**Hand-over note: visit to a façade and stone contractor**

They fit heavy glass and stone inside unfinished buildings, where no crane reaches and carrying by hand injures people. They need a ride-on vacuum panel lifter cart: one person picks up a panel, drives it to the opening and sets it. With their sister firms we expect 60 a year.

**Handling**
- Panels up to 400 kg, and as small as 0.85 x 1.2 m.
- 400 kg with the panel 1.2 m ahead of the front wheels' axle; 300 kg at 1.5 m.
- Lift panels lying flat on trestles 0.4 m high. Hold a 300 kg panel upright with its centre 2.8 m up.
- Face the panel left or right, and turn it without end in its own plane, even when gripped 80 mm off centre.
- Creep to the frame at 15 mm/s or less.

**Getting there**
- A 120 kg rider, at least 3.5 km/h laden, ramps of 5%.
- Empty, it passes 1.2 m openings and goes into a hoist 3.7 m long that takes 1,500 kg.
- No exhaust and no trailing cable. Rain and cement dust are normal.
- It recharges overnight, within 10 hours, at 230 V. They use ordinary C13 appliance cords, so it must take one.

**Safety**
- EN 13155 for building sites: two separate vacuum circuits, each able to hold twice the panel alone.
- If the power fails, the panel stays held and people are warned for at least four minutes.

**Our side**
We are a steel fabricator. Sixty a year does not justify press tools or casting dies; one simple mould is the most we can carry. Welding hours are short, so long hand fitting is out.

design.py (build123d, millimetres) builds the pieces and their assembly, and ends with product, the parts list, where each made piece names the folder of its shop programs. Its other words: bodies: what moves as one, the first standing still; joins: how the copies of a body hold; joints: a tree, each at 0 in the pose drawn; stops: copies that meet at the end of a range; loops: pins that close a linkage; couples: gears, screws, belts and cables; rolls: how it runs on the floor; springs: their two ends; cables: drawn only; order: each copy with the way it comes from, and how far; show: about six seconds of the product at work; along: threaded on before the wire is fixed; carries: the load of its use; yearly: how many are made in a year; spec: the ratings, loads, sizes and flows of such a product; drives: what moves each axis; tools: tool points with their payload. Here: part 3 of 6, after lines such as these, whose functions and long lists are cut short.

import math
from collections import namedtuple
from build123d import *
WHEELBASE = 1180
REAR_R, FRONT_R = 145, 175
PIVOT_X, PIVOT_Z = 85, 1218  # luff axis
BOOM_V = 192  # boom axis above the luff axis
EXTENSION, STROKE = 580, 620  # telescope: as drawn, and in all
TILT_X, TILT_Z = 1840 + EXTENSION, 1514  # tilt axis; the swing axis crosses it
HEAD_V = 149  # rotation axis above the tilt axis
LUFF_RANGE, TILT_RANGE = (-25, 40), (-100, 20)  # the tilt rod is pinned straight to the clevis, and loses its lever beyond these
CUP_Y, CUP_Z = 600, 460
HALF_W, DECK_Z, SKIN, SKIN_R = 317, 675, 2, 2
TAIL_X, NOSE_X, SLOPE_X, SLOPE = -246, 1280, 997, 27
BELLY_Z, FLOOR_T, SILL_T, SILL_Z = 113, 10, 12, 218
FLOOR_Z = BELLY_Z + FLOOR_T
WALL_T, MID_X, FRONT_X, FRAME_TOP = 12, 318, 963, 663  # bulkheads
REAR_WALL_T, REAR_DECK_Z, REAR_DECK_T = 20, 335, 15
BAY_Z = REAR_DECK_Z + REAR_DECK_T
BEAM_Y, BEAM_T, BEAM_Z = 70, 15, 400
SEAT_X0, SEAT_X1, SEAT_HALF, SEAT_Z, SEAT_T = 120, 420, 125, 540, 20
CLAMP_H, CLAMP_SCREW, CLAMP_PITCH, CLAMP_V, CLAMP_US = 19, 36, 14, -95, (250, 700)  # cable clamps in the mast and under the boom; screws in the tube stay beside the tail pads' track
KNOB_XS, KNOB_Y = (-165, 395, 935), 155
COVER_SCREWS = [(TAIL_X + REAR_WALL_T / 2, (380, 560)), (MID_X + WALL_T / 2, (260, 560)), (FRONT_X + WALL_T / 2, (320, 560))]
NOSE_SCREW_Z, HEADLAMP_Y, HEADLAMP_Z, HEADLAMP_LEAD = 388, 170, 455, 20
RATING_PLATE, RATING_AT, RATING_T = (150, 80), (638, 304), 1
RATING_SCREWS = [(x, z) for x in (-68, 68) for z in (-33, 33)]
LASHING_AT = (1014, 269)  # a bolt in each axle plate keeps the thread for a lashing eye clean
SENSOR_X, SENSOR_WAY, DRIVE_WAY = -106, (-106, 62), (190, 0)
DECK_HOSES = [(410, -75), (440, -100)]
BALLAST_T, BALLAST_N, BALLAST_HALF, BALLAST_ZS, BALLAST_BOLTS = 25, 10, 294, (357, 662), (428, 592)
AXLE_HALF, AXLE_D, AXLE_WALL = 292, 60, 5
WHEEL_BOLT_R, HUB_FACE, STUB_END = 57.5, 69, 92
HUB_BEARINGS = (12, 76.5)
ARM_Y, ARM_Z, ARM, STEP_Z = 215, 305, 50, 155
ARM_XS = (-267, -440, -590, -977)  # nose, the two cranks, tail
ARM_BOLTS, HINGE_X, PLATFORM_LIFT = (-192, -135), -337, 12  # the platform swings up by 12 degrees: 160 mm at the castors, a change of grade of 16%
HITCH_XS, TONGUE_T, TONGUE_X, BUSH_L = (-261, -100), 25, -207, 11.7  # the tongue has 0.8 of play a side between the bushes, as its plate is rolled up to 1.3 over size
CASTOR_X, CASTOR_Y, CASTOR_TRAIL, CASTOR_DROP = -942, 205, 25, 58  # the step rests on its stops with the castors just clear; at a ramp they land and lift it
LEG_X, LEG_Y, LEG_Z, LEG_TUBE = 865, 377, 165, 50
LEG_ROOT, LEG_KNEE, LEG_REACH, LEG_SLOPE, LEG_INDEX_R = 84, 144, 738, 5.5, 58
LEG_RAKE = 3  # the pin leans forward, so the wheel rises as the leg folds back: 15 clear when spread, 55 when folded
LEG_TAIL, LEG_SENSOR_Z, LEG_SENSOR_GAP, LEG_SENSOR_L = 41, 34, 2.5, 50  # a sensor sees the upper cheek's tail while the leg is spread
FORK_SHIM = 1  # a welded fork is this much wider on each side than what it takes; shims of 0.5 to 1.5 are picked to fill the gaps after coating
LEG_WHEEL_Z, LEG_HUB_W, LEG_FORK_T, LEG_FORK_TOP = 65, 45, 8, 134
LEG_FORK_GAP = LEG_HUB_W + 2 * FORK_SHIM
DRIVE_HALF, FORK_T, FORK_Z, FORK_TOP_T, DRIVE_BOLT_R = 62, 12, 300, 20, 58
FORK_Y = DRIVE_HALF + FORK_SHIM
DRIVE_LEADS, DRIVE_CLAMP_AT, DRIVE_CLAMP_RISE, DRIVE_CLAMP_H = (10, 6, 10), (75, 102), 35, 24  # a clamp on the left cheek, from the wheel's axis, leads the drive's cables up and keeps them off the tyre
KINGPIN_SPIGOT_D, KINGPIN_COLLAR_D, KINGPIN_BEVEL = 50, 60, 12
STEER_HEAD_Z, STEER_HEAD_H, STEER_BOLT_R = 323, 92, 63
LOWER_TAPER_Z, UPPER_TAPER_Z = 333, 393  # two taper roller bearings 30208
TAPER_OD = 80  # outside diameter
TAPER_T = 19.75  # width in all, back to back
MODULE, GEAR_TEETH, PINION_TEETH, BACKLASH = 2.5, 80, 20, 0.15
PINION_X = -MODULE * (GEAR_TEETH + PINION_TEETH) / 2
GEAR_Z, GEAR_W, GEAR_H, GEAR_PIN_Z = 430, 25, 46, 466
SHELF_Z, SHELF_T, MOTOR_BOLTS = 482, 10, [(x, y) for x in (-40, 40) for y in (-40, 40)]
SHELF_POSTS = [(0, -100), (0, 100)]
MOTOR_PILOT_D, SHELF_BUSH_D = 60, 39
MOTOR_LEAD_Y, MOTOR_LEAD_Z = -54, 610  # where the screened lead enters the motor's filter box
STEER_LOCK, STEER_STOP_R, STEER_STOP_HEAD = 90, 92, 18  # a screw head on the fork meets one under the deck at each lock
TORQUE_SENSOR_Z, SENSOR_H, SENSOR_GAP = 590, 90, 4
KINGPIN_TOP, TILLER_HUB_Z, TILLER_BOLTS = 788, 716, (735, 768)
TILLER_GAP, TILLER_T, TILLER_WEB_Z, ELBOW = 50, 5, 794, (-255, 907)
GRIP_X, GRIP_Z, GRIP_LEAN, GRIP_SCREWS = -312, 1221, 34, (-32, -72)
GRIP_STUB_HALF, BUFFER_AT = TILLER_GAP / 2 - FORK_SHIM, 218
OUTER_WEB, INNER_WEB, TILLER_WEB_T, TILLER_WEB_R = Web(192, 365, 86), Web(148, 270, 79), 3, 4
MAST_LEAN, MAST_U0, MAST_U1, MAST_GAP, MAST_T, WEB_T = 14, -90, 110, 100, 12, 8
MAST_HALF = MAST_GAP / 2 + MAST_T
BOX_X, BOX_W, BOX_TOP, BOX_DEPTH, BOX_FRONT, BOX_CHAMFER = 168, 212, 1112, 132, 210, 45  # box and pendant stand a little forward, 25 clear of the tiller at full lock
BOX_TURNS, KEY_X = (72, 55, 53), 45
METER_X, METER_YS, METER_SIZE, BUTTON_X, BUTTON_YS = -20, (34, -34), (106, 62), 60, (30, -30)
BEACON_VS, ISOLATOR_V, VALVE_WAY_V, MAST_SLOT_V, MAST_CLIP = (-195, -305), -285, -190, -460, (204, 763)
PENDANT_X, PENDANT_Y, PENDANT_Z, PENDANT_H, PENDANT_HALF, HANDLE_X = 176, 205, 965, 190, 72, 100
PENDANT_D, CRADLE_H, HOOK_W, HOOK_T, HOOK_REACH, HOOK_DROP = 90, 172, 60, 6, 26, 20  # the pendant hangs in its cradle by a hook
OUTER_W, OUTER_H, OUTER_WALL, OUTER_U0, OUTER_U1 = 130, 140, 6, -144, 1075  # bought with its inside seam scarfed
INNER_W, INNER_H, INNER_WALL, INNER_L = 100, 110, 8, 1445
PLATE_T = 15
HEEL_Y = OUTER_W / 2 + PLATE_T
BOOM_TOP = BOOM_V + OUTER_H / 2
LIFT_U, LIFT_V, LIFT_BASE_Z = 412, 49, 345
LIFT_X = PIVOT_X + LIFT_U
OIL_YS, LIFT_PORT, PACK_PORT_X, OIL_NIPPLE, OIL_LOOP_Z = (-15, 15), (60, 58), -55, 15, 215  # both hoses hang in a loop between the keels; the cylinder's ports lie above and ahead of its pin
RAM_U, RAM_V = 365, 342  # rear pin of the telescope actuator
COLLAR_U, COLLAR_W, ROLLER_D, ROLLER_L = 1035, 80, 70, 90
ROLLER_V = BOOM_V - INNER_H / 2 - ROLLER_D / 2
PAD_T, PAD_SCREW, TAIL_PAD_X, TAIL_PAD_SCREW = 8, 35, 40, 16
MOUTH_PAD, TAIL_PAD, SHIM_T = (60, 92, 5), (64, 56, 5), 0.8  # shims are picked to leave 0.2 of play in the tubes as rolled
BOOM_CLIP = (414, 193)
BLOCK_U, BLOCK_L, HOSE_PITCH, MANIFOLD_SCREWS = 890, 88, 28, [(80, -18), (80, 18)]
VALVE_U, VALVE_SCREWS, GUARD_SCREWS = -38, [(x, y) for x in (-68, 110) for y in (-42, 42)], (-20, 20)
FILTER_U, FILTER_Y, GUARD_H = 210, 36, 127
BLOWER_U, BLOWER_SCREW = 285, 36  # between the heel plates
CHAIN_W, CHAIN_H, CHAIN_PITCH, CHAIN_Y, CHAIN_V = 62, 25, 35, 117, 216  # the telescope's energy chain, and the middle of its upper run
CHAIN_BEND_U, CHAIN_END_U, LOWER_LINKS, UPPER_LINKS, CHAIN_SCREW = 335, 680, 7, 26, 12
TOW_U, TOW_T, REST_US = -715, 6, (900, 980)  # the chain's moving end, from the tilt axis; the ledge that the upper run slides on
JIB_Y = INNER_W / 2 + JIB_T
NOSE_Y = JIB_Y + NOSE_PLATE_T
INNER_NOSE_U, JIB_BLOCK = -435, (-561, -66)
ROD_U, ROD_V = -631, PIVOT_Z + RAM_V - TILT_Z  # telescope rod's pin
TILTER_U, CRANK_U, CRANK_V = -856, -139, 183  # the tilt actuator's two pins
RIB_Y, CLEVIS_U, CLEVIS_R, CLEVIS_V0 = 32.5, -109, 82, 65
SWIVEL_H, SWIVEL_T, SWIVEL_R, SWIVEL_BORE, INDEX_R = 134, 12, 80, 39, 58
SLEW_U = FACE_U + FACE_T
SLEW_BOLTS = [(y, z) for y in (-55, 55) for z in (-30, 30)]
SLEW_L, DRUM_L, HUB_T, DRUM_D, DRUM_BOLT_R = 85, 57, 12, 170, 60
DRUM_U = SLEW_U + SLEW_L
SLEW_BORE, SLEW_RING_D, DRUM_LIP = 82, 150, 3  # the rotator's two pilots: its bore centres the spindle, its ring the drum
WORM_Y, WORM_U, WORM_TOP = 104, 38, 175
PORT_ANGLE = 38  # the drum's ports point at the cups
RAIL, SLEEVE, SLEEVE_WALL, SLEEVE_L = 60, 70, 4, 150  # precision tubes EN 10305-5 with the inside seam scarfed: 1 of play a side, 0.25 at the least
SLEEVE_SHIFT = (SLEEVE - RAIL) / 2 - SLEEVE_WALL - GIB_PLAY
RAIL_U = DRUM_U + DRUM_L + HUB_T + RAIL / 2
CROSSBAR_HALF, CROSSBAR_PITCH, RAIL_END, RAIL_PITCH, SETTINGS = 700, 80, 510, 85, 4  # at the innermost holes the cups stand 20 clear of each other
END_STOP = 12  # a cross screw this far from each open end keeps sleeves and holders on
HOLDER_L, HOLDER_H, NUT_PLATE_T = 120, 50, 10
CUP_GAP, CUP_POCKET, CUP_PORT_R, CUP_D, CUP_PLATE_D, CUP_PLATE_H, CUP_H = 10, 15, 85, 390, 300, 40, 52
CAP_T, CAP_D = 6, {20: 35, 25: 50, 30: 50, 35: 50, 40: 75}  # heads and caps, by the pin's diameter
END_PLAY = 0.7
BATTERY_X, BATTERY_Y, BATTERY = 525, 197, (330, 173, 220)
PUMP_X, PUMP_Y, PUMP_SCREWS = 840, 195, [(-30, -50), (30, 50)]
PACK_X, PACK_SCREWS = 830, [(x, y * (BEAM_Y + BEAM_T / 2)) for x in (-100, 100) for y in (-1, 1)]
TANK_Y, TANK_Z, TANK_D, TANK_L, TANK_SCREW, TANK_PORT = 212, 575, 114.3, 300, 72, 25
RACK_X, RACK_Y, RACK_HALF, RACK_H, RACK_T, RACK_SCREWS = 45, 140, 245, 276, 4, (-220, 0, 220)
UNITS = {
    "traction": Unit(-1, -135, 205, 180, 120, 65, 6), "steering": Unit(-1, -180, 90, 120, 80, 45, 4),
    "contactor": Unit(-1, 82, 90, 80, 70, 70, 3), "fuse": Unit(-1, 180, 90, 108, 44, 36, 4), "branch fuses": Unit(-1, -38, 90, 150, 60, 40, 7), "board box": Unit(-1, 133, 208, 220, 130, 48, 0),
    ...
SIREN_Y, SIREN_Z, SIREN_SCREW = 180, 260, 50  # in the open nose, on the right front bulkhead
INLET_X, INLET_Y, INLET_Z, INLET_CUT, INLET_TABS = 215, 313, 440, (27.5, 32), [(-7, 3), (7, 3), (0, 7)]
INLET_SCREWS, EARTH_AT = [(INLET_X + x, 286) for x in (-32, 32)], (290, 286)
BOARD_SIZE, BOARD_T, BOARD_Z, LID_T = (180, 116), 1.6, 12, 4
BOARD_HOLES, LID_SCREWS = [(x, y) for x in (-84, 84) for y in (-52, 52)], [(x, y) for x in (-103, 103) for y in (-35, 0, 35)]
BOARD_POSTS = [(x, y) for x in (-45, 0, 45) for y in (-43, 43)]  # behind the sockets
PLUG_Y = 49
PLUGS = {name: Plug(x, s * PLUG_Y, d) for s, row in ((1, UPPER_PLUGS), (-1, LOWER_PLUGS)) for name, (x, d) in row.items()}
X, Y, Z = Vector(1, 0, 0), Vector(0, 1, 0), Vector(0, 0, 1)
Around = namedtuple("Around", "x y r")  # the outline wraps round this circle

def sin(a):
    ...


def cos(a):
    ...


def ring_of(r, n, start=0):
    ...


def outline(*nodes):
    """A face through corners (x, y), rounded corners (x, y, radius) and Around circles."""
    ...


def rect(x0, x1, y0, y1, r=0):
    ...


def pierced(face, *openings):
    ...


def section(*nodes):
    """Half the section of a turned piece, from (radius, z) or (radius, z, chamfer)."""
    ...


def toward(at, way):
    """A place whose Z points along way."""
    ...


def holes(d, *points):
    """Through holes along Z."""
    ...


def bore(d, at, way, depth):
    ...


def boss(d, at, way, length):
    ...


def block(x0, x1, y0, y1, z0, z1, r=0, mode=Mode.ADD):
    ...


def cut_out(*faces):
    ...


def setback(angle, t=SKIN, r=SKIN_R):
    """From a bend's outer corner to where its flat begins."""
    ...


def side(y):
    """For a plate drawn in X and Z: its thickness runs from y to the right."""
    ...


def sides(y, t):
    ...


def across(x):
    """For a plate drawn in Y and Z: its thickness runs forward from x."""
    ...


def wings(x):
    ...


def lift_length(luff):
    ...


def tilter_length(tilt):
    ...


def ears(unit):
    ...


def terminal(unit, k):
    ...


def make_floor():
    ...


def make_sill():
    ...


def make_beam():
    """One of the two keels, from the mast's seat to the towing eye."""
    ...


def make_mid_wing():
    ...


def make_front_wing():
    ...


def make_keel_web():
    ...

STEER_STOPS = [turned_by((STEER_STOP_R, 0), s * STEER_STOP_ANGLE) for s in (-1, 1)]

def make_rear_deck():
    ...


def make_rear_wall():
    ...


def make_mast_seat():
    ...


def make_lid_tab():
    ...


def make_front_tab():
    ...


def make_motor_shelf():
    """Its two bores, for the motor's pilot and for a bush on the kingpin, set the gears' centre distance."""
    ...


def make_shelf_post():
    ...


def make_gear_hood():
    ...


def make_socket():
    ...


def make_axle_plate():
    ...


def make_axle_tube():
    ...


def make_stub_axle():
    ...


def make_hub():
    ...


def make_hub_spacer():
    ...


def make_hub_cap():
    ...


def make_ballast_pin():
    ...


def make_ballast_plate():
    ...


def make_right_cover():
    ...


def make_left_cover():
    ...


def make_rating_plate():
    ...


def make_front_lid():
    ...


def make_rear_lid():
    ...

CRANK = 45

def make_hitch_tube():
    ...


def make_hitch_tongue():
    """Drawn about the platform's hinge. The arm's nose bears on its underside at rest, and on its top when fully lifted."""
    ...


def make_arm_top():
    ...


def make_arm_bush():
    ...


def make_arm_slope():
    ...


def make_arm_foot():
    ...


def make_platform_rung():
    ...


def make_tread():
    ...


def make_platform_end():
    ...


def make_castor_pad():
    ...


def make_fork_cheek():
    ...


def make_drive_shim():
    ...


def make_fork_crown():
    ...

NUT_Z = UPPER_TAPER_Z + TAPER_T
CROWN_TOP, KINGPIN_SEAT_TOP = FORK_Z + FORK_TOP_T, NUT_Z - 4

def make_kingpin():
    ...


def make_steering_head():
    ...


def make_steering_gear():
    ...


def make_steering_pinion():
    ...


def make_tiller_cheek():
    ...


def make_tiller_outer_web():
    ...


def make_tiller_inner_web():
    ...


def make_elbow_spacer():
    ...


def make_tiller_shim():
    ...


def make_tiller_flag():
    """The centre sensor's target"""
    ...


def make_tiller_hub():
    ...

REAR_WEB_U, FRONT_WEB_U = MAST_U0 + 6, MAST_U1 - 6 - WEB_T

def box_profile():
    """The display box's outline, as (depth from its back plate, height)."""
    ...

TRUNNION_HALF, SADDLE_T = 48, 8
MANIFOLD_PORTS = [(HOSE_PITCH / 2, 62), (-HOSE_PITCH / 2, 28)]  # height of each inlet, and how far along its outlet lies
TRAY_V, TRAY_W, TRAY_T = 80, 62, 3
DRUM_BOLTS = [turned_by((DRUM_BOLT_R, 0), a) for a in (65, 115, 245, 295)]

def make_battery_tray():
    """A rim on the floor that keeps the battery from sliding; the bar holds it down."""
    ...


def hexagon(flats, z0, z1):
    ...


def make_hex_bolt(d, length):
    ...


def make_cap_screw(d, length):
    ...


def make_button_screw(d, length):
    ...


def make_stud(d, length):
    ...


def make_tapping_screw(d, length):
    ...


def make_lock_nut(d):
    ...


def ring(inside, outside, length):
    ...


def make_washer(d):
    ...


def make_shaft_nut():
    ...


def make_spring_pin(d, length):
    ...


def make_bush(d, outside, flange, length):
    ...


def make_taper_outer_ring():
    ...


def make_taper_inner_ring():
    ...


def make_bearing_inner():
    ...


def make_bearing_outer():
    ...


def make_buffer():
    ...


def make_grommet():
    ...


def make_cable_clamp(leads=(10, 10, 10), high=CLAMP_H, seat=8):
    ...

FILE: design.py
def make_plunger_body(size):
    with BuildPart() as p:
        boss(size.thread, (0, 0, 0), -Z, size.reach)
        hexagon(size.flats, 0, 8)
        boss(size.thread, (0, 0, 8), Z, 20)
        holes(size.pin + 0.1, (0, 0))
        bore(size.pin + 3.1, (0, 0, 2), Z, 4 + size.travel)  # the spring's room
    return p.part


def make_plunger_pin(size):
    with BuildPart() as p:
        r, tip = size.pin / 2, -13.5 - size.travel
        revolve(section((0, tip), (r, tip, 1), (r, 2), (r + 1.5, 2), (r + 1.5, 6), (r, 6), (r, 28), (r + 5, 28), (r + 7, 36), (26, 38, 1), (26, 46, 3), (0, 46)), Axis.Z)
    return p.part


def make_lid_knob():
    with BuildPart() as p:
        revolve(section((0, -14), (4, -14), (4, 0), (34, 0), (34, 5), (26, 11), (0, 11)), Axis.Z)
        with Locations((0, 0, 11)):
            Box(40, 8, 8, mode=Mode.SUBTRACT)
    return p.part


# ================================================================ wheels
def make_front_rim():
    with BuildPart() as p:
        revolve(section((39.2, HUB_FACE), (88, HUB_FACE), (88, 32), (92, 26), (104, 26), (104, 30), (94, 32), (94, 104), (104, 106), (104, 110), (92, 110), (88, 104), (88, HUB_FACE + 6), (39.2, HUB_FACE + 6)), Axis.Z)
        holes(13.5, *ring_of(WHEEL_BOLT_R, 4))
    return p.part


def make_front_tyre():
    with BuildPart() as p:
        ribs = [c for z in (56, 68, 80) for c in ((FRONT_R, z - 2), (FRONT_R - 4, z - 2), (FRONT_R - 4, z + 2), (FRONT_R, z + 2))]
        revolve(Plane.XZ * outline((94, 32), (104, 30), (104, 27), (125, 23, 30), (FRONT_R, 25, 26), *ribs, (FRONT_R, 111, 26), (125, 113, 30), (104, 109), (104, 106), (94, 104)), Axis.Z)
    return p.part


def make_drive_stator():
    with BuildPart() as p:
        revolve(section((0, -DRIVE_HALF), (100, -DRIVE_HALF, 4), (100, -46), (90, -46), (90, 46), (100, 46), (100, DRIVE_HALF, 4), (0, DRIVE_HALF)), Axis.Z)
        for s in (-1, 1):
            for x, y in ring_of(DRIVE_BOLT_R, 3, 60):
                bore(12, (x, y, s * DRIVE_HALF), -s * Z, 24)
    return p.part


def make_drive_tyre():
    with BuildPart() as p:
        revolve(Plane.XZ * outline((90.1, -45.9), (120, -45.9), (REAR_R, -43, 12), (REAR_R, 43, 12), (120, 45.9), (90.1, 45.9)), Axis.Z)
        with PolarLocations(REAR_R, 30, 6):
            with Locations((0, 0, -32), (0, 0, 32)):
                Box(10, 6, 34, mode=Mode.SUBTRACT)  # sipes
    return p.part


def make_leg_wheel():
    with BuildPart() as p:
        revolve(Plane.XZ * outline((11, -20), (50, -20, 7), (50, 20, 7), (11, 20)), Axis.Z)
    return p.part


def make_leg_wheel_core():
    with BuildPart() as p:
        half = LEG_HUB_W / 2
        revolve(section((6.1, -half), (14, -half), (14, -20.1), (10.95, -20.1), (10.95, 20.1), (14, 20.1), (14, half), (6.1, half)), Axis.Z)
    return p.part


def make_castor_stem():
    with BuildPart() as p:
        revolve(section((0, 12), (6, 12), (6, 0), (26, 0), (26, -6), (6, -6), (6, -12.2), (10, -12.2), (10, -15), (0, -15)), Axis.Z)
    return p.part


def make_castor_fork():
    with BuildPart() as p:
        boss(56, (0, 0, -12.1), Z, 6)
        holes(12.1, (0, 0))
        for y in (-14, 17):
            extrude(Plane.XZ.offset(-y) * outline((20, -10), (-20, -10), Around(-CASTOR_TRAIL, -CASTOR_DROP, 13)), 3, dir=-Y)
        boss(10, (-CASTOR_TRAIL, -19, -CASTOR_DROP), Y, 38)
    return p.part


def make_castor_wheel():
    with BuildPart() as p:
        revolve(Plane.XZ * outline((5.05, -13.9), (12, -13.9), (12, -12.5), (37.5, -12.5, 6), (37.5, 12.5, 6), (12, 12.5), (12, 13.9), (5.05, 13.9)), Axis.Z)
    return p.part


# ================================================================ actuators; the rear pin lies along Y at the origin, the rod points along +X
Ram = namedtuple("Ram", "bore tube rod pin front closed open rear_eye rod_eye")
LIFT = Ram(63, 80, 35, 30, 650, *map(lift_length, LUFF_RANGE), 2 * BEAM_Y - 1, OUTER_W - 1)
RAM_LENGTH = TILT_X + ROD_U - PIVOT_X - RAM_U
TELESCOPE = Ram(50, 70, 30, 20, 718, RAM_LENGTH - EXTENSION, RAM_LENGTH - EXTENSION + STROKE, OUTER_W - 1, INNER_W - 1)
TILTER = Ram(55, 64, 30, 20, 614, *map(tilter_length, TILT_RANGE[::-1]), INNER_W - 1, 2 * RIB_Y - 1)
RAM_BASE, PISTON = 40, 30


def eye(ram, width):
    boss(ram.pin + 20, (0, -width / 2, 0), Y, width)
    bore(ram.pin + 0.05, (0, -width / 2, 0), Y, width)


def barrel(ram):
    boss(ram.tube, (RAM_BASE - 12, 0, 0), X, ram.front - RAM_BASE + 12)
    boss(ram.pin + 10, (0, 0, 0), X, RAM_BASE - 10)
    eye(ram, ram.rear_eye)


def hollow(ram):
    bore(ram.bore, (RAM_BASE, 0, 0), X, PISTON + ram.open - ram.closed)
    bore(ram.rod + 0.1, (RAM_BASE, 0, 0), X, ram.front)


def make_rod(ram):
    """Drawn about its own eye."""
    with BuildPart() as p:
        boss(ram.rod, (0, 0, 0), -X, ram.closed - RAM_BASE)
        boss(ram.bore - 0.1, (RAM_BASE - ram.closed, 0, 0), X, PISTON)
        eye(ram, ram.rod_eye)
    return p.part


def make_lift_barrel():
    with BuildPart() as p:
        barrel(LIFT)
        block(LIFT_PORT[0], 130, -28, 28, -78, -30, 3)  # load-holding valve and pressure transducers
        for y in OIL_YS:
            boss(18, (LIFT_PORT[0], y, -LIFT_PORT[1]), -X, OIL_NIPPLE)
        boss(12, (128, 0, -56), X, 474)  # pipe to the rod side
        boss(22, (602, 0, -30), -Z, 40)
        hollow(LIFT)
    return p.part


def make_telescope_barrel():
    with BuildPart() as p:
        barrel(TELESCOPE)
        block(79, 238, -165, -70, -48, 48, 8)  # tank
        block(236, 268, -168, -20, -50, 50, 3)  # pump and valve block
        boss(86, (268, -118, 0), X, 192)  # motor
        boss(18, (460, -118, 25), X, 10)  # cable gland
        boss(12, (266, -48, -30), X, 349)  # pipe to the rod side
        boss(20, (615, -20, -30), -Y, 36)
        band = COLLAR_U - RAM_U
        boss(78, (band - 18, 0, 0), X, 66)
        boss(30, (band, -TRUNNION_HALF, 0), Y, 2 * TRUNNION_HALF)
        for s in (-1, 1):
            bore(12, (band, s * TRUNNION_HALF, 0), -s * Y, 15)
        hollow(TELESCOPE)
    return p.part


def make_tilt_barrel():
    with BuildPart() as p:
        barrel(TILTER)
        boss(74, (526, 0, 0), X, TILTER.front - 526)  # gland
        block(24, 187, -46, 46, 66, 158, 8)  # tank
        block(185, 215, -47, 47, 64, 160, 3)  # pump and valve block
        block(185, 215, -24, 24, 15, 66)
        boss(88, (215, 0, 112), X, 189)  # motor
        boss(18, (404, 0, 112), X, 10)  # cable gland
        boss(12, (46, 0, 49), X, 512)  # pipes
        for x in (46, 558):
            boss(22, (x, 0, 20), Z, 40)
        hollow(TILTER)
    return p.part


def make_slew_housing():
    with BuildPart() as p:
        revolve(section((SLEW_BORE / 2, 0, 0.5), (DRUM_D / 2, 0, 2), (DRUM_D / 2, SLEW_L - 4, 2), (SLEW_RING_D / 2 + 0.1, SLEW_L - 4), (SLEW_RING_D / 2 + 0.1, 55), (SLEW_BORE / 2, 55)), Axis.Z)
        boss(56, (WORM_Y, -72, WORM_U), Y, WORM_TOP + 72)  # worm barrel
        boss(60, (WORM_Y, -50, WORM_U), Y, 100)
        for x, y in SLEW_BOLTS:
            bore(12, (x, y, 0), Z, 26)
    return p.part


def make_slew_output():
    with BuildPart() as p:
        r = SLEW_RING_D / 2 - 0.02
        revolve(section((26, 55.1), (r, 55.1), (r, SLEW_L, 0.5), (26, SLEW_L)), Axis.Z)
        for x, y in DRUM_BOLTS:
            bore(12, (x, y, SLEW_L), -Z, 26)
    return p.part


def make_slew_flange():
    with BuildPart() as p:
        revolve(section((0, 0), (40, 0), (43, 12), (43, 24), (0, 24)), Axis.Z)
    return p.part


def make_slew_motor():
    with BuildPart() as p:
        revolve(section((0, 0), (43, 0), (43, 80), (42, 80), (42, 82), (43, 82), (43, 238, 3), (0, 238)), Axis.Z)
    return p.part


def make_steering_motor():
    with BuildPart() as p:
        block(-50, 50, -50, 50, 0, 10, 8)
        boss(MOTOR_PILOT_D - 0.04, (0, 0, 0), -Z, 4)
        boss(80, (0, 0, 10), Z, 70)
        boss(76, (0, 0, 80), Z, 88)
        lead = MOTOR_LEAD_Z - SHELF_Z - SHELF_T
        block(-20, 20, MOTOR_LEAD_Y, -25, lead - 18, lead + 18, 4)  # filter box: a choke in each brush's lead, and 4.7 nF from each brush to the can
        holes(9, *MOTOR_BOLTS)
        bore(20.1, (0, 0, -4), Z, 30)
        bore(30.1, (0, 0, 6), Z, 20)
    return p.part


def make_steering_shaft():
    with BuildPart() as p:
        top = SHELF_Z + SHELF_T
        boss(19.98, (0, 0, 6.1), -Z, top - GEAR_Z + 6.1)
        boss(30, (0, 0, 6.1), Z, 19.8)
        bore(6, (0, -10, GEAR_PIN_Z + 1 - top), Y, 20)
    return p.part


# ================================================================ controls and units
def make_tiller_head():
    with BuildPart() as p:
        rows = [(0, -22, 24, 58, 10), (80, -58, 48, 84, 22), (170, -88, 60, 112, 30), (245, -84, 53, 120, 30), (300, -70, 40, 112, 26)]  # z, back, front, width, corner
        loft([Plane.XY.offset(z) * rect(x0, x1, -w / 2, w / 2, r) for z, x0, x1, w, r in rows])
        loop = pierced(outline((-30, 50), (30, 50), (190, 170, 70), (190, 290, 45), (-190, 290, 45), (-190, 170, 70)), *[outline((s * 66, 122, 8), (s * 158, 188, 36), (s * 158, 258, 16), (s * 66, 258, 8)) for s in (-1, 1)])
        with BuildPart(mode=Mode.PRIVATE) as grips:
            extrude(Plane.YZ.offset(-32) * loop, 32, dir=X)
            fillet(grips.faces().filter_by(Axis.X).edges(), 7)
        add(grips.part)
        for z in (185, 212, 239):
            for s in (-1, 1):
                boss(20, (30, s * 18, z), X, 46 - (z - 185) / 6)  # function keys
        block(-15, 15, -GRIP_STUB_HALF, GRIP_STUB_HALF, GRIP_SCREWS[1] - 16, 0)
        for z in GRIP_SCREWS:
            bore(8, (0, -GRIP_STUB_HALF, z), Y, 2 * GRIP_STUB_HALF)
    return p.part


def make_belly_button():
    with BuildPart() as p:
        extrude(Plane.XZ * outline((-68, 300), (36, 300), (16, 350, 25), (-66, 338, 16)), 50, both=True)
        fillet(p.faces().filter_by(Axis.Y).edges().filter_by(lambda e: e.center().Z > 301), 8)
    return p.part


def make_centre_sensor():
    with BuildPart() as p:
        revolve(section((0, 0), (16, 0), (16, 22, 2), (9, 22), (9, SENSOR_H, 1), (0, SENSOR_H)), Axis.Z)
        bore(8, (0, 0, 0), Z, 14)
    return p.part


def make_leg_sensor():
    return make_stud(8, LEG_SENSOR_L)


def make_siren():
    with BuildPart() as p:
        extrude(outline(Around(-SIREN_SCREW, 0, 9), Around(0, 0, 40), Around(SIREN_SCREW, 0, 9), Around(0, 0, 40)), 4)
        revolve(section((0, 4), (36, 4), (36, 32), (42, 75), (39, 75), (28, 36), (16, 36), (10, 64, 2), (0, 64)), Axis.Z)  # case and folded horn
        boss(12, (0, 32, 18), Y, 16)  # cable gland
        holes(6.6, (-SIREN_SCREW, 0), (SIREN_SCREW, 0))
    return p.part


def make_torque_sensor():
    with BuildPart() as p:
        revolve(section((17.48, 0), (28, 0, 2), (28, 45, 2), (17.48, 45)), Axis.Z)  # its two halves as one
        boss(12, (0, -24, 22), -Y, 14)  # cable gland
    return p.part


def make_meter():
    with BuildPart() as p:
        w, h = METER_SIZE[0] / 2, METER_SIZE[1] / 2
        block(-w, w, -h, h, 0, 4, 2)
        block(4.1 - w, w - 4.1, 4.1 - h, h - 4.1, -40, 0)
        for s in (-1, 1):  # spring catches
            extrude(Plane.XZ * outline((s * (w - 4.1), -SKIN), (s * (w - 3.4), -SKIN), (s * (w - 4.1), -10)), 8, both=True)
        block(5 - w, w - 5, 5 - h, h - 5, 3, 4, mode=Mode.SUBTRACT)
    return p.part


def make_meter_glass():
    with BuildPart() as p:
        block(5 - METER_SIZE[0] / 2, METER_SIZE[0] / 2 - 5, 5 - METER_SIZE[1] / 2, METER_SIZE[1] / 2 - 5, 3, 4)
    return p.part


def panel_part(head_d, head_h, body):
    """Held in a 22 mm hole by a nut."""
    with BuildPart() as p:
        revolve(section((0, -body), (10, -body), (10, -14), (11, -14), (11, 0), (head_d / 2, 0), (head_d / 2, head_h, min(5, head_h / 3)), (0, head_h)), Axis.Z)
    return p.part


def make_headlamp():
    with BuildPart() as p:
        revolve(section((0, 18), (4, 18), (4, 0), (32, 0), (32, 28, 5), (0, 28)), Axis.Z)
    return p.part


def make_beacon():
    with BuildPart() as p:
        revolve(Plane.XZ * outline((0, -12), (6, -12), (6, 0), (38, 0), (38, 12), (34, 12), (32, 52, 22), (0, 52)), Axis.Z)
    return p.part


def make_isolator():
    with BuildPart() as p:
        block(-38, 38, -30, 30, 0, 5, 5)
        block(-23, 23, -30, 30, 5, 46, 6)
        block(-5, 5, -22, 22, 46, 60, 3)
        holes(6.6, (-30, 0), (30, 0))
    return p.part


def make_pendant():
    with BuildPart() as p:
        half, back, seat = PENDANT_H / 2, -PENDANT_D / 2, CRADLE_H / 2
        block(-PENDANT_HALF, PENDANT_HALF, back, -back, -half, half, 10)
        for s in (-1, 1):
            boss(20, (s * HANDLE_X, 30, -half), Z, PENDANT_H)
            for z in (10 - half, half - 10):
                boss(16, (s * (PENDANT_HALF - 10), 30, z), s * X, HANDLE_X - PENDANT_HALF + 10)
        block(-HOOK_W / 2, HOOK_W / 2, back - HOOK_REACH, back, seat, seat + HOOK_T)
        block(-HOOK_W / 2, HOOK_W / 2, back - HOOK_REACH, back - HOOK_REACH + HOOK_T, seat - HOOK_DROP, seat, 1)
        boss(18, (50, 0, -half), -Z, 16)  # cable gland
        boss(22, (0, 10, half), Z, 8)  # collar of the stop button
        for x in (-45, 0, 45):
            for z in (-50, 0, 50):
                boss(22, (x, 45, z), Y, 6)
    return p.part


def make_pendant_stop():
    with BuildPart() as p:
        revolve(section((0, 0), (9, 0), (9, 6), (20, 6), (20, 16, 5), (0, 16)), Axis.Z)
    return p.part

def make_valve_station():
    with BuildPart() as p:
        block(-80, 122, -52, 52, 0, 10, 4)
        block(-58, 100, -58, 58, 10, 48, 2)
        holes(6.6, *VALVE_SCREWS)
        for s in (-1, 1):
            block(-104, -30, s * 17 - 15, s * 17 + 15, 14, 66, 5)  # release coils
            block(70, 182, s * 17 - 15, s * 17 + 15, 14, 76, 5)  # suction coils
            for x in GUARD_SCREWS:
                bore(6, (x, s * 58, 30), -s * Y, 12)
    return p.part


def make_filter():
    with BuildPart() as p:
        revolve(section((0, -6), (3, -6), (3, 0), (20, 0, 3), (20, 60), (23, 60), (23, 85, 2), (7, 85), (7, 74), (0, 74)), Axis.Z)
    return p.part


def make_vacuum_transducer():
    with BuildPart() as p:
        revolve(section((0, -9), (7, -9), (7, 0), (16, 0, 2), (16, 28), (0, 28)), Axis.Z)
        block(-22, 22, -10, 10, 28, 54, 2)
    return p.part


def make_vacuum_switch():
    with BuildPart() as p:
        boss(14, (0, 0, 0), -Z, 9)
        hexagon(22, 0, 10)
        boss(22, (0, 0, 10), Z, 36)
    return p.part


def make_battery():
    with BuildPart() as p:
        length, wide, high = BATTERY
        block(-length / 2, length / 2, -wide / 2, wide / 2, 0, high, 8)
        for s in (-1, 1):
            boss(18, (s * 125, 55, high), Z, 16)
    return p.part


def make_vacuum_pump():
    with BuildPart() as p:
        block(-45, 45, -60, 60, 0, 6, 8)
        block(-40, 40, -38, 38, 6, 100, 10)  # crankcase
        boss(96, (0, 0, 100), Z, 26)  # diaphragm head
        boss(72, (40, 0, 50), X, 70)  # motor
        boss(14, (-40, 0, 113), -X, 26)
        for x, y in ring_of(38, 4, 45):
            boss(8, (x, y, 126), Z, 3)
        holes(6.6, *PUMP_SCREWS)
    return p.part


def make_blow_off_pump():
    with BuildPart() as p:
        block(-25, 25, -BLOWER_SCREW - 8, BLOWER_SCREW + 8, 0, 4, 4)
        block(-22, 22, -20, 20, 4, 40, 4)
        boss(36, (0, 0, 40), Z, 39)  # motor
        boss(8, (0, 0, 79), Z, 6)  # cable gland
        boss(6, (-22, 0, 8), -X, 10)
        holes(6.6, (0, -BLOWER_SCREW), (0, BLOWER_SCREW))
    return p.part


def make_power_pack():
    with BuildPart() as p:
        block(-112, 112, -92, 92, 0, 6, 8)
        block(-70, 70, -45, 45, 6, 170, 4)  # valve block
        block(-85, 85, 45, 265, 14, 184, 20)  # tank
        boss(40, (0, 200, 184), Z, 22)
        boss(114, (0, -45, 95), -Y, 190)  # motor
        for x in (-22, 22):
            boss(12, (x, -235, 95), -Y, 10)  # its terminals
        for x in (-35, 35):
            boss(36, (x, 0, 170), Z, 50)  # the reversing valve's two coils
        for y in OIL_YS:
            boss(18, (PACK_PORT_X, y, 0), -Z, OIL_NIPPLE)
        holes(9, *PACK_SCREWS)
    return p.part


def make_unit(unit, fins=0):
    """An electrical unit: base plate with two screw holes, case, fins and a row of terminals."""
    with BuildPart() as p:
        w, h = unit.w / 2, unit.h / 2
        block(-w, w, -h, h, 0, 4, 3)
        block(13 - w, w - 13, -h, h, 4, unit.depth, 3)
        holes(4.5, *ears(unit))
        if fins:
            with Locations((0, 12, unit.depth)), GridLocations((unit.w - 40) / fins, 0, fins, 1):
                Box(5, unit.h - 24, 20, mode=Mode.SUBTRACT)
        for k in range(unit.poles):
            boss(12, terminal(unit, k), -Z, 8)
    return p.part


def make_board_box():
    with BuildPart() as p:
        unit = UNITS["board box"]
        w, h, top = unit.w / 2, unit.h / 2, unit.depth - LID_T
        block(-w, w, -h, h, 0, 4, 3)
        block(13 - w, w - 13, -h, h, 4, top, 5)
        block(-w, w, -44, 44, 4, top, 5)  # the lid's screws lie outside its gasket
        block(16 - w, w - 16, 3 - h, h - 3, 4, top, 2, Mode.SUBTRACT)
        holes(4.5, *ears(unit))
        for at in BOARD_HOLES:
            boss(7, (*at, 4), Z, BOARD_Z - 4)
            bore(3, (*at, BOARD_Z), -Z, 7)
        for at in BOARD_POSTS:
            boss(5, (*at, 4), Z, BOARD_Z - 4)
        for at in LID_SCREWS:
            bore(4, (*at, top), -Z, 10)
    return p.part


def entry_plate():
    """The box's lid as a whole: each cable passes a seal above its plug."""
    w, h = UNITS["board box"].w / 2, UNITS["board box"].h / 2
    block(13 - w, w - 13, -h, h, 0, LID_T, 5)
    block(-w, w, -44, 44, 0, LID_T, 5)
    holes(4.5, *LID_SCREWS)
    for x, y, d in PLUGS.values():
        boss(d + 4, (x, y, LID_T), Z, 3)
        holes(d, (x, y))


def entry_bar_outline(s):
    """The lid parts through the middle of each row of seals, so that it closes round leads that are already plugged in."""
    w, h = UNITS["board box"].w / 2 + 1, UNITS["board box"].h / 2 + 1
    right = [(w, h), (w, 18), (90, 18), (90, PLUG_Y)]
    return outline(*[(x, s * y) for x, y in right], *[(-x, s * y) for x, y in right[::-1]])


def make_board_lid():
    with BuildPart() as p:
        entry_plate()
        cut_out(entry_bar_outline(1), entry_bar_outline(-1))
    return p.part


def make_entry_bar(s):
    with BuildPart() as p:
        entry_plate()
        extrude(entry_bar_outline(s), 2 * LID_T, both=True, mode=Mode.INTERSECT)
    return p.part


# ================================================================ places
BOOM = Pos(PIVOT_X, 0, PIVOT_Z)
MAST = BOOM * Rot(0, -MAST_LEAN, 0)
JIB = Pos(TILT_X, 0, TILT_Z)
HEAD = JIB * Pos(0, 0, HEAD_V) * across(0)  # Z along the rotation axis
SLEW, DRUM = HEAD * Pos(0, 0, SLEW_U), HEAD * Pos(0, 0, DRUM_U)
SLEEVES = [HEAD * Pos(s * CUP_Y, 0, RAIL_U - SLEEVE_SHIFT) for s in (-1, 1)]
RAILS = [at * Rot(0, 0, a) for at in SLEEVES for a in (90, -90)]  # right upper, right lower, left upper, left lower
HOLDERS = [at * Pos(CUP_Z, 0, 0) for at in RAILS]
HOLDER_FRONT = HOLDER_L - SLEEVE / 2
STEMS = [at * Pos(0, 0, HOLDER_FRONT - SLEEVE_WALL - NUT_PLATE_T) for at in HOLDERS]
CUPS = [at * Pos(0, 0, HOLDER_FRONT + CUP_GAP) * Rot(0, 0, s * (90 - PORT_ANGLE)) for at, s in zip(HOLDERS, (1, -1, -1, 1))]  # each port faces the drum
LEGS = [Pos(LEG_X, s * LEG_Y, LEG_Z) * Rot(0, LEG_RAKE, 0) * Rot(0, 0, s * 90) for s in (-1, 1)]
LEG_AXLES = [at * Pos(LEG_REACH + LEG_FORK_T + LEG_FORK_GAP / 2, 0, LEG_WHEEL_Z - LEG_Z) * across(0) for at in LEGS]
BRACKETS = [Pos(LEG_X, 0, LEG_Z) * at for at in sides(HALF_W, WALL_T)]
LEG_SENSORS = [toward((LEG_X, s * (LEG_Y - LEG_TAIL - LEG_SENSOR_GAP), LEG_Z + LEG_SENSOR_Z), s * Y) for s in (-1, 1)]
PLUNGERS = [JIB * Pos(INDEX_R, 0, 2 * HEAD_V - CLEVIS_V0), *[at * Pos(LEG_INDEX_R, 0, LEG_TUBE / 2 + PLATE_T) for at in LEGS], *[at * toward(-Z * (SLEEVE / 2 + NUT_PLATE_T), -Z) for at in SLEEVES + HOLDERS]]
HUBS = [toward((WHEELBASE, s * AXLE_HALF, FRONT_R), s * Y) for s in (-1, 1)]
CASTORS = [Pos(CASTOR_X, s * CASTOR_Y, STEP_Z - ARM / 2 - 12) for s in (-1, 1)]
DRIVE = Pos(0, 0, REAR_R) * side(0)
DRIVE_CLAMP = Pos(0, 0, REAR_R) * side(FORK_Y + FORK_T) * Pos(*DRIVE_CLAMP_AT) * Rot(0, 0, DRIVE_CLAMP_RISE) * Rot(180, 0, 0)
TAPERS = [toward(Z * (LOWER_TAPER_Z + TAPER_T), -Z), Pos(0, 0, UPPER_TAPER_Z)]
PINION = Pos(PINION_X, 0, 0) * Rot(0, 0, 180 / PINION_TEETH)
GRIP = Pos(GRIP_X, 0, GRIP_Z) * Rot(0, -GRIP_LEAN, 0)
INNER_WEB_AT = Pos(-32, 0, 853) * Rot(0, 0, 90)
BUFFER = INNER_WEB_AT * Pos(0, INNER_WEB.run, TILLER_WEB_T + TILLER_WEB_R) * Rot(INNER_WEB.turn, 0, 0) * Pos(0, BUFFER_AT, -TILLER_WEB_R)
RATING = side(-HALF_W) * Pos(*RATING_AT)
SIREN = across(FRONT_X + WALL_T) * Pos(-SIREN_Y, SIREN_Z)
BOX_Y = -MAST_HALF - 3
BROW, CHIN, THROAT = box_profile()
BOX = Plane((BOX_X, BOX_Y - (BROW[0] + CHIN[0]) / 2, (BROW[1] + CHIN[1]) / 2), x_dir=X, z_dir=(0, -sin(BOX_TURNS[0]), cos(BOX_TURNS[0]))).location
KEY_SWITCH = toward((BOX_X + KEY_X, BOX_Y - 90 + setback(BOX_TURNS[2]), THROAT[1]), -Z)
BUTTONS = [BOX * Pos(BUTTON_X, y, SKIN) for y in BUTTON_YS]
HEADLAMPS = [toward((NOSE_X, s * HEADLAMP_Y, HEADLAMP_Z), X) for s in (-1, 1)]
CRADLE = Pos(PENDANT_X, MAST_HALF, PENDANT_Z) * Rot(0, 0, 180) * side(0)
ISOLATOR = MAST * toward((REAR_WEB_U, 0, ISOLATOR_V), -X)
VALVES = BOOM * Pos(VALVE_U, 0, BOOM_TOP)
FILTERS = [BOOM * Pos(FILTER_U, s * FILTER_Y, BOOM_TOP) for s in (-1, 1)]
MANIFOLD = BOOM * Pos(BLOCK_U, -OUTER_W / 2 - 12.5, BOOM_CLIP[1])
MANIFOLD_INLETS, MANIFOLD_OUTLETS = [MANIFOLD * toward(Z * z, -X) for z, _ in MANIFOLD_PORTS], [MANIFOLD * toward((x, 0, -30), -Z) for _, x in MANIFOLD_PORTS]
HOSE_BLOCKS = [JIB * Pos(JIB_BLOCK[0], s * (NOSE_Y + 12.5), JIB_BLOCK[1]) for s in (-1, 1)]
CLIPS = [side(-MAST_HALF) * Pos(*MAST_CLIP), BOOM * side(-HEEL_Y) * Pos(*BOOM_CLIP), HOSE_BLOCKS[1] * toward((BLOCK_L / 2, 12.5, 0), Y)]
CLAMPS = [MAST * Pos(FRONT_WEB_U, 0, CLAMP_V) * Rot(0, -90, 0), *[BOOM * toward((u, 0, BOOM_V - OUTER_H / 2), -Z) for u in CLAMP_US]]
BLOWER = BOOM * Pos(BLOWER_U, 0, BOOM_TOP)
INLET_BRACKET = Pos(INLET_X, 0, BAY_Z) * side(INLET_Y)
EARTH = Pos(*EARTH_AT, BAY_Z + 0.7) * Rot(0, 0, -90)
INLET = Plane((INLET_X, INLET_Y, INLET_Z), x_dir=-X, z_dir=Y).location
INNER = Pos(TILT_X + INNER_NOSE_U - INNER_L, 0, PIVOT_Z + BOOM_V)
TAIL_PADS = [INNER * toward(X * TAIL_PAD_X + way * (half + SHIM_T), way) for way, half in ((Z, INNER_H / 2), (-Z, INNER_H / 2), (-Y, INNER_W / 2), (Y, INNER_W / 2))]
MOUTH_PADS = [BOOM * Pos(COLLAR_U, 0, BOOM_V) * toward(way * (half - OUTER_WALL - SHIM_T - PAD_T), way) for way, half in ((Z, OUTER_H / 2), (-Y, OUTER_W / 2), (Y, OUTER_W / 2))]
PAD_WASHERS = [at * Pos(0, s * PAD_SCREW, PAD_T + SHIM_T + OUTER_WALL + PLATE_T) for at in MOUTH_PADS for s in (-1, 1)]
RACKS = {s: Pos(RACK_X, 0, BAY_Z) * Rot(0, 0, 90 + 90 * s) * side(-RACK_Y) for s in (-1, 1)}
ON_RACK = {name: (RACKS[u.side] * Pos(0, 0, RACK_T) if u.side else wings(FRONT_X)[0] * Pos(0, 0, WALL_T)) * Pos(u.x, u.z) for name, u in UNITS.items()}
BOARD, BOARD_LID = ON_RACK["board box"] * Pos(0, 0, BOARD_Z), ON_RACK["board box"] * Pos(0, 0, UNITS["board box"].depth - LID_T)
PENDANT = Pos(PENDANT_X, PENDANT_Y, PENDANT_Z)
CHAIN_ENDS = [BOOM * Pos(CHAIN_END_U, CHAIN_Y, TRAY_V + TRAY_T), Pos(TILT_X + TOW_U, CHAIN_Y, PIVOT_Z + CHAIN_V - CHAIN_H / 2)]
END_STOPS = [*[HEAD * Pos(s * (CROSSBAR_HALF - END_STOP), 0, RAIL_U) for s in (-1, 1)], *[at * Pos(RAIL_END - END_STOP, 0, 0) * Rot(0, 0, a) for at, a in zip(RAILS, (0, 180, 180, 0))]]
TANKS = [Pos(0, s * TANK_Y, TANK_Z) * across(MID_X + WALL_T) for s in (-1, 1)]
PUMPS = [Pos(PUMP_X, s * PUMP_Y, FLOOR_Z) for s in (-1, 1)]
BATTERIES = [Pos(BATTERY_X, s * BATTERY_Y, FLOOR_Z) * Rot(0, 0, 90 + 90 * s) for s in (-1, 1)]  # posts inward; the right one has its plus at the rear, the left one in front


def pinned(frame, u, v, half, d):
    """Places of a cross pin, put in from the left, and of its cap."""
    return frame * side(half) * Pos(u, v), frame * side(-half - END_PLAY) * Pos(u, v), d


PINS = {
    "lift base": pinned(Pos(), LIFT_X, LIFT_BASE_Z, BEAM_Y + BEAM_T, 30), "lift top": pinned(BOOM, LIFT_U, LIFT_V, HEEL_Y, 30), "roller": pinned(BOOM, COLLAR_U, ROLLER_V, HEEL_Y, 25),
    "tilt": pinned(JIB, 0, 0, JIB_Y, 30), "swing": (JIB * toward(Z * (2 * HEAD_V - CLEVIS_V0), -Z), JIB * toward(Z * (CLEVIS_V0 - END_PLAY), -Z), 35),
    "ram": pinned(BOOM, RAM_U, RAM_V, HEEL_Y, 20), "rod": pinned(JIB, ROD_U, ROD_V, NOSE_Y, 20), "tilter": pinned(JIB, TILTER_U, CRANK_V, JIB_Y, 20), "crank": pinned(JIB, CRANK_U, CRANK_V, RIB_Y + PLATE_T, 20),
    **{name: (at * toward(Z * (LEG_TUBE / 2 + PLATE_T), -Z), at * toward(-Z * (LEG_TUBE / 2 + PLATE_T + END_PLAY), -Z), 20) for name, at in zip(("right leg", "left leg"), LEGS)},
    "luff": pinned(BOOM, 0, 0, HEEL_Y, 40),
}
KEPT = ("lift base", "lift top", "roller", "tilt", "swing", "tilter", "crank", "luff")


def copies(piece, places):
    return [place * piece for place in places]


def facing(x, y, z, frame=Pos()):
    """Two places, right and left, whose Z points outward."""
    return [frame * toward((x, s * y, z), s * Y) for s in (-1, 1)]


if __name__ == "__main__":
    assembly = Compound(children=[
        # chassis
        Pos(0, 0, BELLY_Z) * make_floor(),  # Floor-1
        *copies(make_sill(), sides(HALF_W - SILL_T, SILL_T)),  # Sill
        *copies(make_beam(), sides(BEAM_Y, BEAM_T)),  # Keel
        *copies(make_mid_wing(), wings(MID_X)),  # Mid bulkhead
        *copies(make_front_wing(), wings(FRONT_X)),  # Front bulkhead
        *copies(make_keel_web(), [across(MID_X), across(FRONT_X)]),  # Keel web
        *copies(make_battery_tray(), BATTERIES),  # Battery tray
        Pos(0, 0, REAR_DECK_Z) * make_rear_deck(),  # Rear deck-1
        across(TAIL_X) * make_rear_wall(),  # Rear wall-1
        Pos(0, 0, SEAT_Z) * make_mast_seat(),  # Mast seat-1
        *copies(make_lid_tab(), [Pos(x, s * KNOB_Y, FRAME_TOP) for x in KNOB_XS[:2] for s in (-1, 1)]),  # Lid tab
        *copies(make_front_tab(), [Pos(KNOB_XS[2], s * KNOB_Y, FRAME_TOP) for s in (-1, 1)]),  # Front tab
        *copies(make_socket(), [Pos(0, s * ARM_Y, ARM_Z) for s in (-1, 1)]),  # Platform socket
        *copies(make_axle_plate(), sides(AXLE_HALF - 6 - WALL_T, WALL_T)),  # Axle plate
        *copies(make_hex_bolt(12, 16), facing(LASHING_AT[0], AXLE_HALF - 6, LASHING_AT[1])),  # Lashing bolt
        Pos(WHEELBASE, 0, FRONT_R) * side(0) * make_axle_tube(),  # Axle tube-1
        *copies(make_stub_axle(), HUBS),  # Stub axle
        *copies(make_ballast_pin(), [toward((TAIL_X, 0, z), -X) for z in BALLAST_BOLTS]),  # Ballast pin
        *copies(make_ballast_plate(), [across(TAIL_X - BALLAST_T * (k + 1)) for k in range(BALLAST_N)]),  # Ballast plate
        *copies(make_washer(20), [toward((TAIL_X - BALLAST_T * BALLAST_N, 0, z), -X) for z in BALLAST_BOLTS]),  # Ballast washer
        *copies(make_hex_bolt(20, 40), [toward((TAIL_X - BALLAST_T * BALLAST_N - 3, 0, z), -X) for z in BALLAST_BOLTS]),  # Ballast bolt
        # covers
        side(SKIN - HALF_W) * make_right_cover(),  # Right cover-1
        RATING * make_rating_plate(),  # Rating plate-1
        *copies(make_tapping_screw(2.9, 6.5), [RATING * Pos(*c, RATING_T) for c in RATING_SCREWS]),  # Rating plate screw
        side(HALF_W) * make_left_cover(),  # Left cover-1
        Pos(0, 0, DECK_Z - SKIN) * make_front_lid(),  # Front lid-1
        Pos(0, 0, DECK_Z - SKIN) * make_rear_lid(),  # Rear lid-1
        *copies(make_button_screw(6, 12), [toward((x, s * HALF_W, z), s * Y) for s in (-1, 1) for x, zs in COVER_SCREWS for z in zs]),  # Cover screw
        *copies(make_button_screw(6, 12), [toward((NOSE_X, s * (BEAM_Y + BEAM_T / 2), NOSE_SCREW_Z), X) for s in (-1, 1)]),  # Cover screw
        *copies(make_lid_knob(), [Pos(x, s * KNOB_Y, DECK_Z) for x in KNOB_XS for s in (-1, 1)]),  # Lid knob
        *copies(make_grommet(), [Pos(*at, DECK_Z - SKIN) for at in (*DECK_HOSES, SENSOR_WAY)]),  # Grommet
        *copies(make_headlamp(), HEADLAMPS),  # Headlamp
        *copies(make_button_screw(8, 16), [at * toward(-SKIN * Z, -Z) for at in HEADLAMPS]),  # Headlamp screw
        Pos(SENSOR_X, 0, DECK_Z) * make_centre_sensor(),  # Tiller sensor-1
        toward((SENSOR_X, 0, DECK_Z - SKIN), -Z) * make_button_screw(8, 12),  # Sensor screw-1
        # front wheels
        *copies(make_hub(), HUBS),  # Hub
        *copies(make_bearing_inner(), [at * Pos(0, 0, z) for at in HUBS for z in HUB_BEARINGS]),  # Hub bearing inner
        *copies(make_bearing_outer(), [at * Pos(0, 0, z) for at in HUBS for z in HUB_BEARINGS]),  # Hub bearing outer
        *copies(make_hub_spacer(), [at * Pos(0, 0, HUB_BEARINGS[0] + 16) for at in HUBS]),  # Hub spacer
        *copies(make_hub_cap(), [at * Pos(0, 0, HUB_BEARINGS[1] + 16) for at in HUBS]),  # Hub cap
        *copies(make_hex_bolt(12, 25), [at * Pos(0, 0, HUB_BEARINGS[1] + 16 + CAP_T) for at in HUBS]),  # Axle bolt
        *copies(make_front_rim(), HUBS),  # Front rim
        *copies(make_front_tyre(), HUBS),  # Front tyre
        *copies(make_hex_bolt(12, 20), [at * Pos(*c, HUB_FACE + 6) for at in HUBS for c in ring_of(WHEEL_BOLT_R, 4)]),  # Wheel bolt
        # steering and drive
        Pos(0, 0, STEER_HEAD_Z) * make_steering_head(),  # Steering head-1
        *copies(make_cap_screw(10, 25), [Pos(*c, BAY_Z) for c in ring_of(STEER_BOLT_R, 4, 45)]),  # Steering head screw
        *copies(make_taper_outer_ring(), TAPERS),  # Taper bearing cup
        *copies(make_taper_inner_ring(), TAPERS),  # Taper bearing cone
        Pos(0, 0, STEER_HEAD_Z + 1) * ring(KINGPIN_COLLAR_D, TAPER_OD, 8),  # Kingpin seal-1
        Pos(0, 0, 0) * make_kingpin(),  # Kingpin-1
        Pos(0, 0, NUT_Z) * make_shaft_nut(),  # Kingpin nut-1
        Pos(0, 0, FORK_Z) * make_fork_crown(),  # Fork crown-1
        Pos(-STEER_STOP_R, 0, CROWN_TOP) * make_cap_screw(12, 16),  # Steering stop-1
        *copies(make_cap_screw(12, 16), [toward((*at, REAR_DECK_Z), -Z) for at in STEER_STOPS]),  # Deck stop
        *copies(make_fork_cheek(), [Pos(0, 0, REAR_R) * at for at in sides(FORK_Y, FORK_T)]),  # Fork cheek
        DRIVE * make_drive_stator(),  # Drive motor-1
        DRIVE * make_drive_tyre(),  # Drive wheel-1
        *copies(make_drive_shim(), [Pos(0, 0, REAR_R) * at for at in sides(DRIVE_HALF, FORK_SHIM)]),  # Drive shim
        *copies(make_hex_bolt(12, 30), [toward((x, s * (FORK_Y + FORK_T), REAR_R + z), s * Y) for s in (-1, 1) for x, z in ring_of(DRIVE_BOLT_R, 3, 60)]),  # Drive bolt
        DRIVE_CLAMP * make_cable_clamp(DRIVE_LEADS, DRIVE_CLAMP_H, DRIVE_CLAMP_H / 2),  # Drive cable clamp-1
        *copies(make_cap_screw(6, 30), [DRIVE_CLAMP * Pos(0, s * CLAMP_SCREW, DRIVE_CLAMP_H) for s in (-1, 1)]),  # Drive clamp screw
        Pos(0, 0, GEAR_Z) * make_steering_gear(),  # Steering gear-1
        Pos(0, 0, GEAR_PIN_Z) * side(30) * make_spring_pin(10, 60),  # Gear pin-1
        PINION * Pos(0, 0, GEAR_Z - 2) * make_steering_pinion(),  # Steering pinion-1
        PINION * Pos(0, 0, GEAR_PIN_Z + 1) * side(18) * make_spring_pin(6, 36),  # Pinion pin-1
        Pos(PINION_X, 0, SHELF_Z) * make_motor_shelf(),  # Motor shelf-1
        Pos(0, 0, SHELF_Z + SHELF_T) * make_bush(35, SHELF_BUSH_D, 47, 16),  # Shelf bush-1
        *copies(make_shelf_post(), [Pos(PINION_X + x, y, BAY_Z) for x, y in SHELF_POSTS]),  # Shelf post
        Pos(0, 0, SHELF_Z - SKIN) * make_gear_hood(),  # Gear hood-1
        *copies(make_hex_bolt(10, 160), [Pos(PINION_X + x, y, SHELF_Z + SHELF_T) for x, y in SHELF_POSTS]),  # Shelf bolt
        Pos(PINION_X, 0, SHELF_Z + SHELF_T) * make_steering_motor(),  # Steering motor-1
        PINION * Pos(0, 0, SHELF_Z + SHELF_T) * make_steering_shaft(),  # Steering motor shaft-1
        *copies(make_cap_screw(8, 20), [Pos(PINION_X + x, y, SHELF_Z + SHELF_T + 10) for x, y in MOTOR_BOLTS]),  # Motor screw
        Pos(0, 0, TORQUE_SENSOR_Z) * make_torque_sensor(),  # Torque sensor-1
        *copies(make_tiller_cheek(), sides(TILLER_GAP / 2, TILLER_T)),  # Tiller cheek
        Pos(-94, 0, TILLER_WEB_Z) * Rot(0, 0, 90) * make_tiller_outer_web(),  # Tiller outer web-1
        INNER_WEB_AT * make_tiller_inner_web(),  # Tiller inner web-1
        BUFFER * make_buffer(),  # Tiller buffer-1
        Pos(0, 0, TILLER_HUB_Z) * make_tiller_hub(),  # Tiller hub-1
        Pos(SENSOR_X, 0, TILLER_WEB_Z) * Rot(0, 90, 0) * make_tiller_flag(),  # Tiller flag-1
        side(TILLER_GAP / 2) * Pos(*ELBOW) * make_elbow_spacer(),  # Elbow spacer-1
        side(-TILLER_GAP / 2 - TILLER_T) * Pos(*ELBOW) * make_button_screw(8, 70),  # Elbow bolt-1
        toward((ELBOW[0], TILLER_GAP / 2 + TILLER_T, ELBOW[1]), Y) * make_lock_nut(8),  # Elbow nut-1
        *copies(make_hex_bolt(10, 75), [toward((0, TILLER_GAP / 2 + TILLER_T, z), Y) for z in TILLER_BOLTS]),  # Tiller bolt
        *copies(make_lock_nut(10), [toward((0, -TILLER_GAP / 2 - TILLER_T, z), -Y) for z in TILLER_BOLTS]),  # Tiller nut
        GRIP * make_tiller_head(),  # Tiller head-1
        GRIP * make_belly_button(),  # Belly button-1
        *copies(make_tiller_shim(), [GRIP * at for at in sides(GRIP_STUB_HALF, FORK_SHIM)]),  # Tiller shim
        *copies(make_button_screw(8, 20), [at for z in GRIP_SCREWS for at in facing(0, TILLER_GAP / 2 + TILLER_T, z, GRIP)]),  # Tiller head screw
        # platform
        *copies(make_hitch_tube(), [Pos(0, s * ARM_Y, ARM_Z) for s in (-1, 1)]),  # Hitch tube
        *copies(make_hitch_tongue(), [Pos(HINGE_X, s * ARM_Y, ARM_Z) * side(TONGUE_T / 2) for s in (-1, 1)]),  # Hitch tongue
        *copies(make_arm_top(), [Pos(0, s * ARM_Y, ARM_Z) for s in (-1, 1)]),  # Arm top
        *copies(make_arm_bush(), [Pos(HINGE_X, s * ARM_Y, ARM_Z) * at for s in (-1, 1) for at in sides(ARM / 2 - BUSH_L, BUSH_L)]),  # Arm bush
        *copies(make_arm_slope(), [Pos(ARM_XS[2], s * ARM_Y, STEP_Z) * Rot(0, -CRANK, 0) for s in (-1, 1)]),  # Arm slope
        *copies(make_arm_foot(), [Pos(0, s * ARM_Y, STEP_Z) for s in (-1, 1)]),  # Arm foot
        *copies(make_platform_rung(), [Pos(x, 0, z) * Rot(0, 0, 90) for x, z in ((ARM_XS[3] + 35, STEP_Z), (ARM_XS[2] - 45, STEP_Z), (ARM_XS[1] + 45, ARM_Z))]),  # Platform rung
        Pos(0, 0, STEP_Z + ARM / 2) * make_tread(),  # Tread-1
        Pos(0, 0, STEP_Z) * across(ARM_XS[3] - 3) * make_platform_end(),  # Platform end-1
        *copies(make_castor_pad(), CASTORS),  # Castor pad
        *copies(make_castor_stem(), CASTORS),  # Castor stem
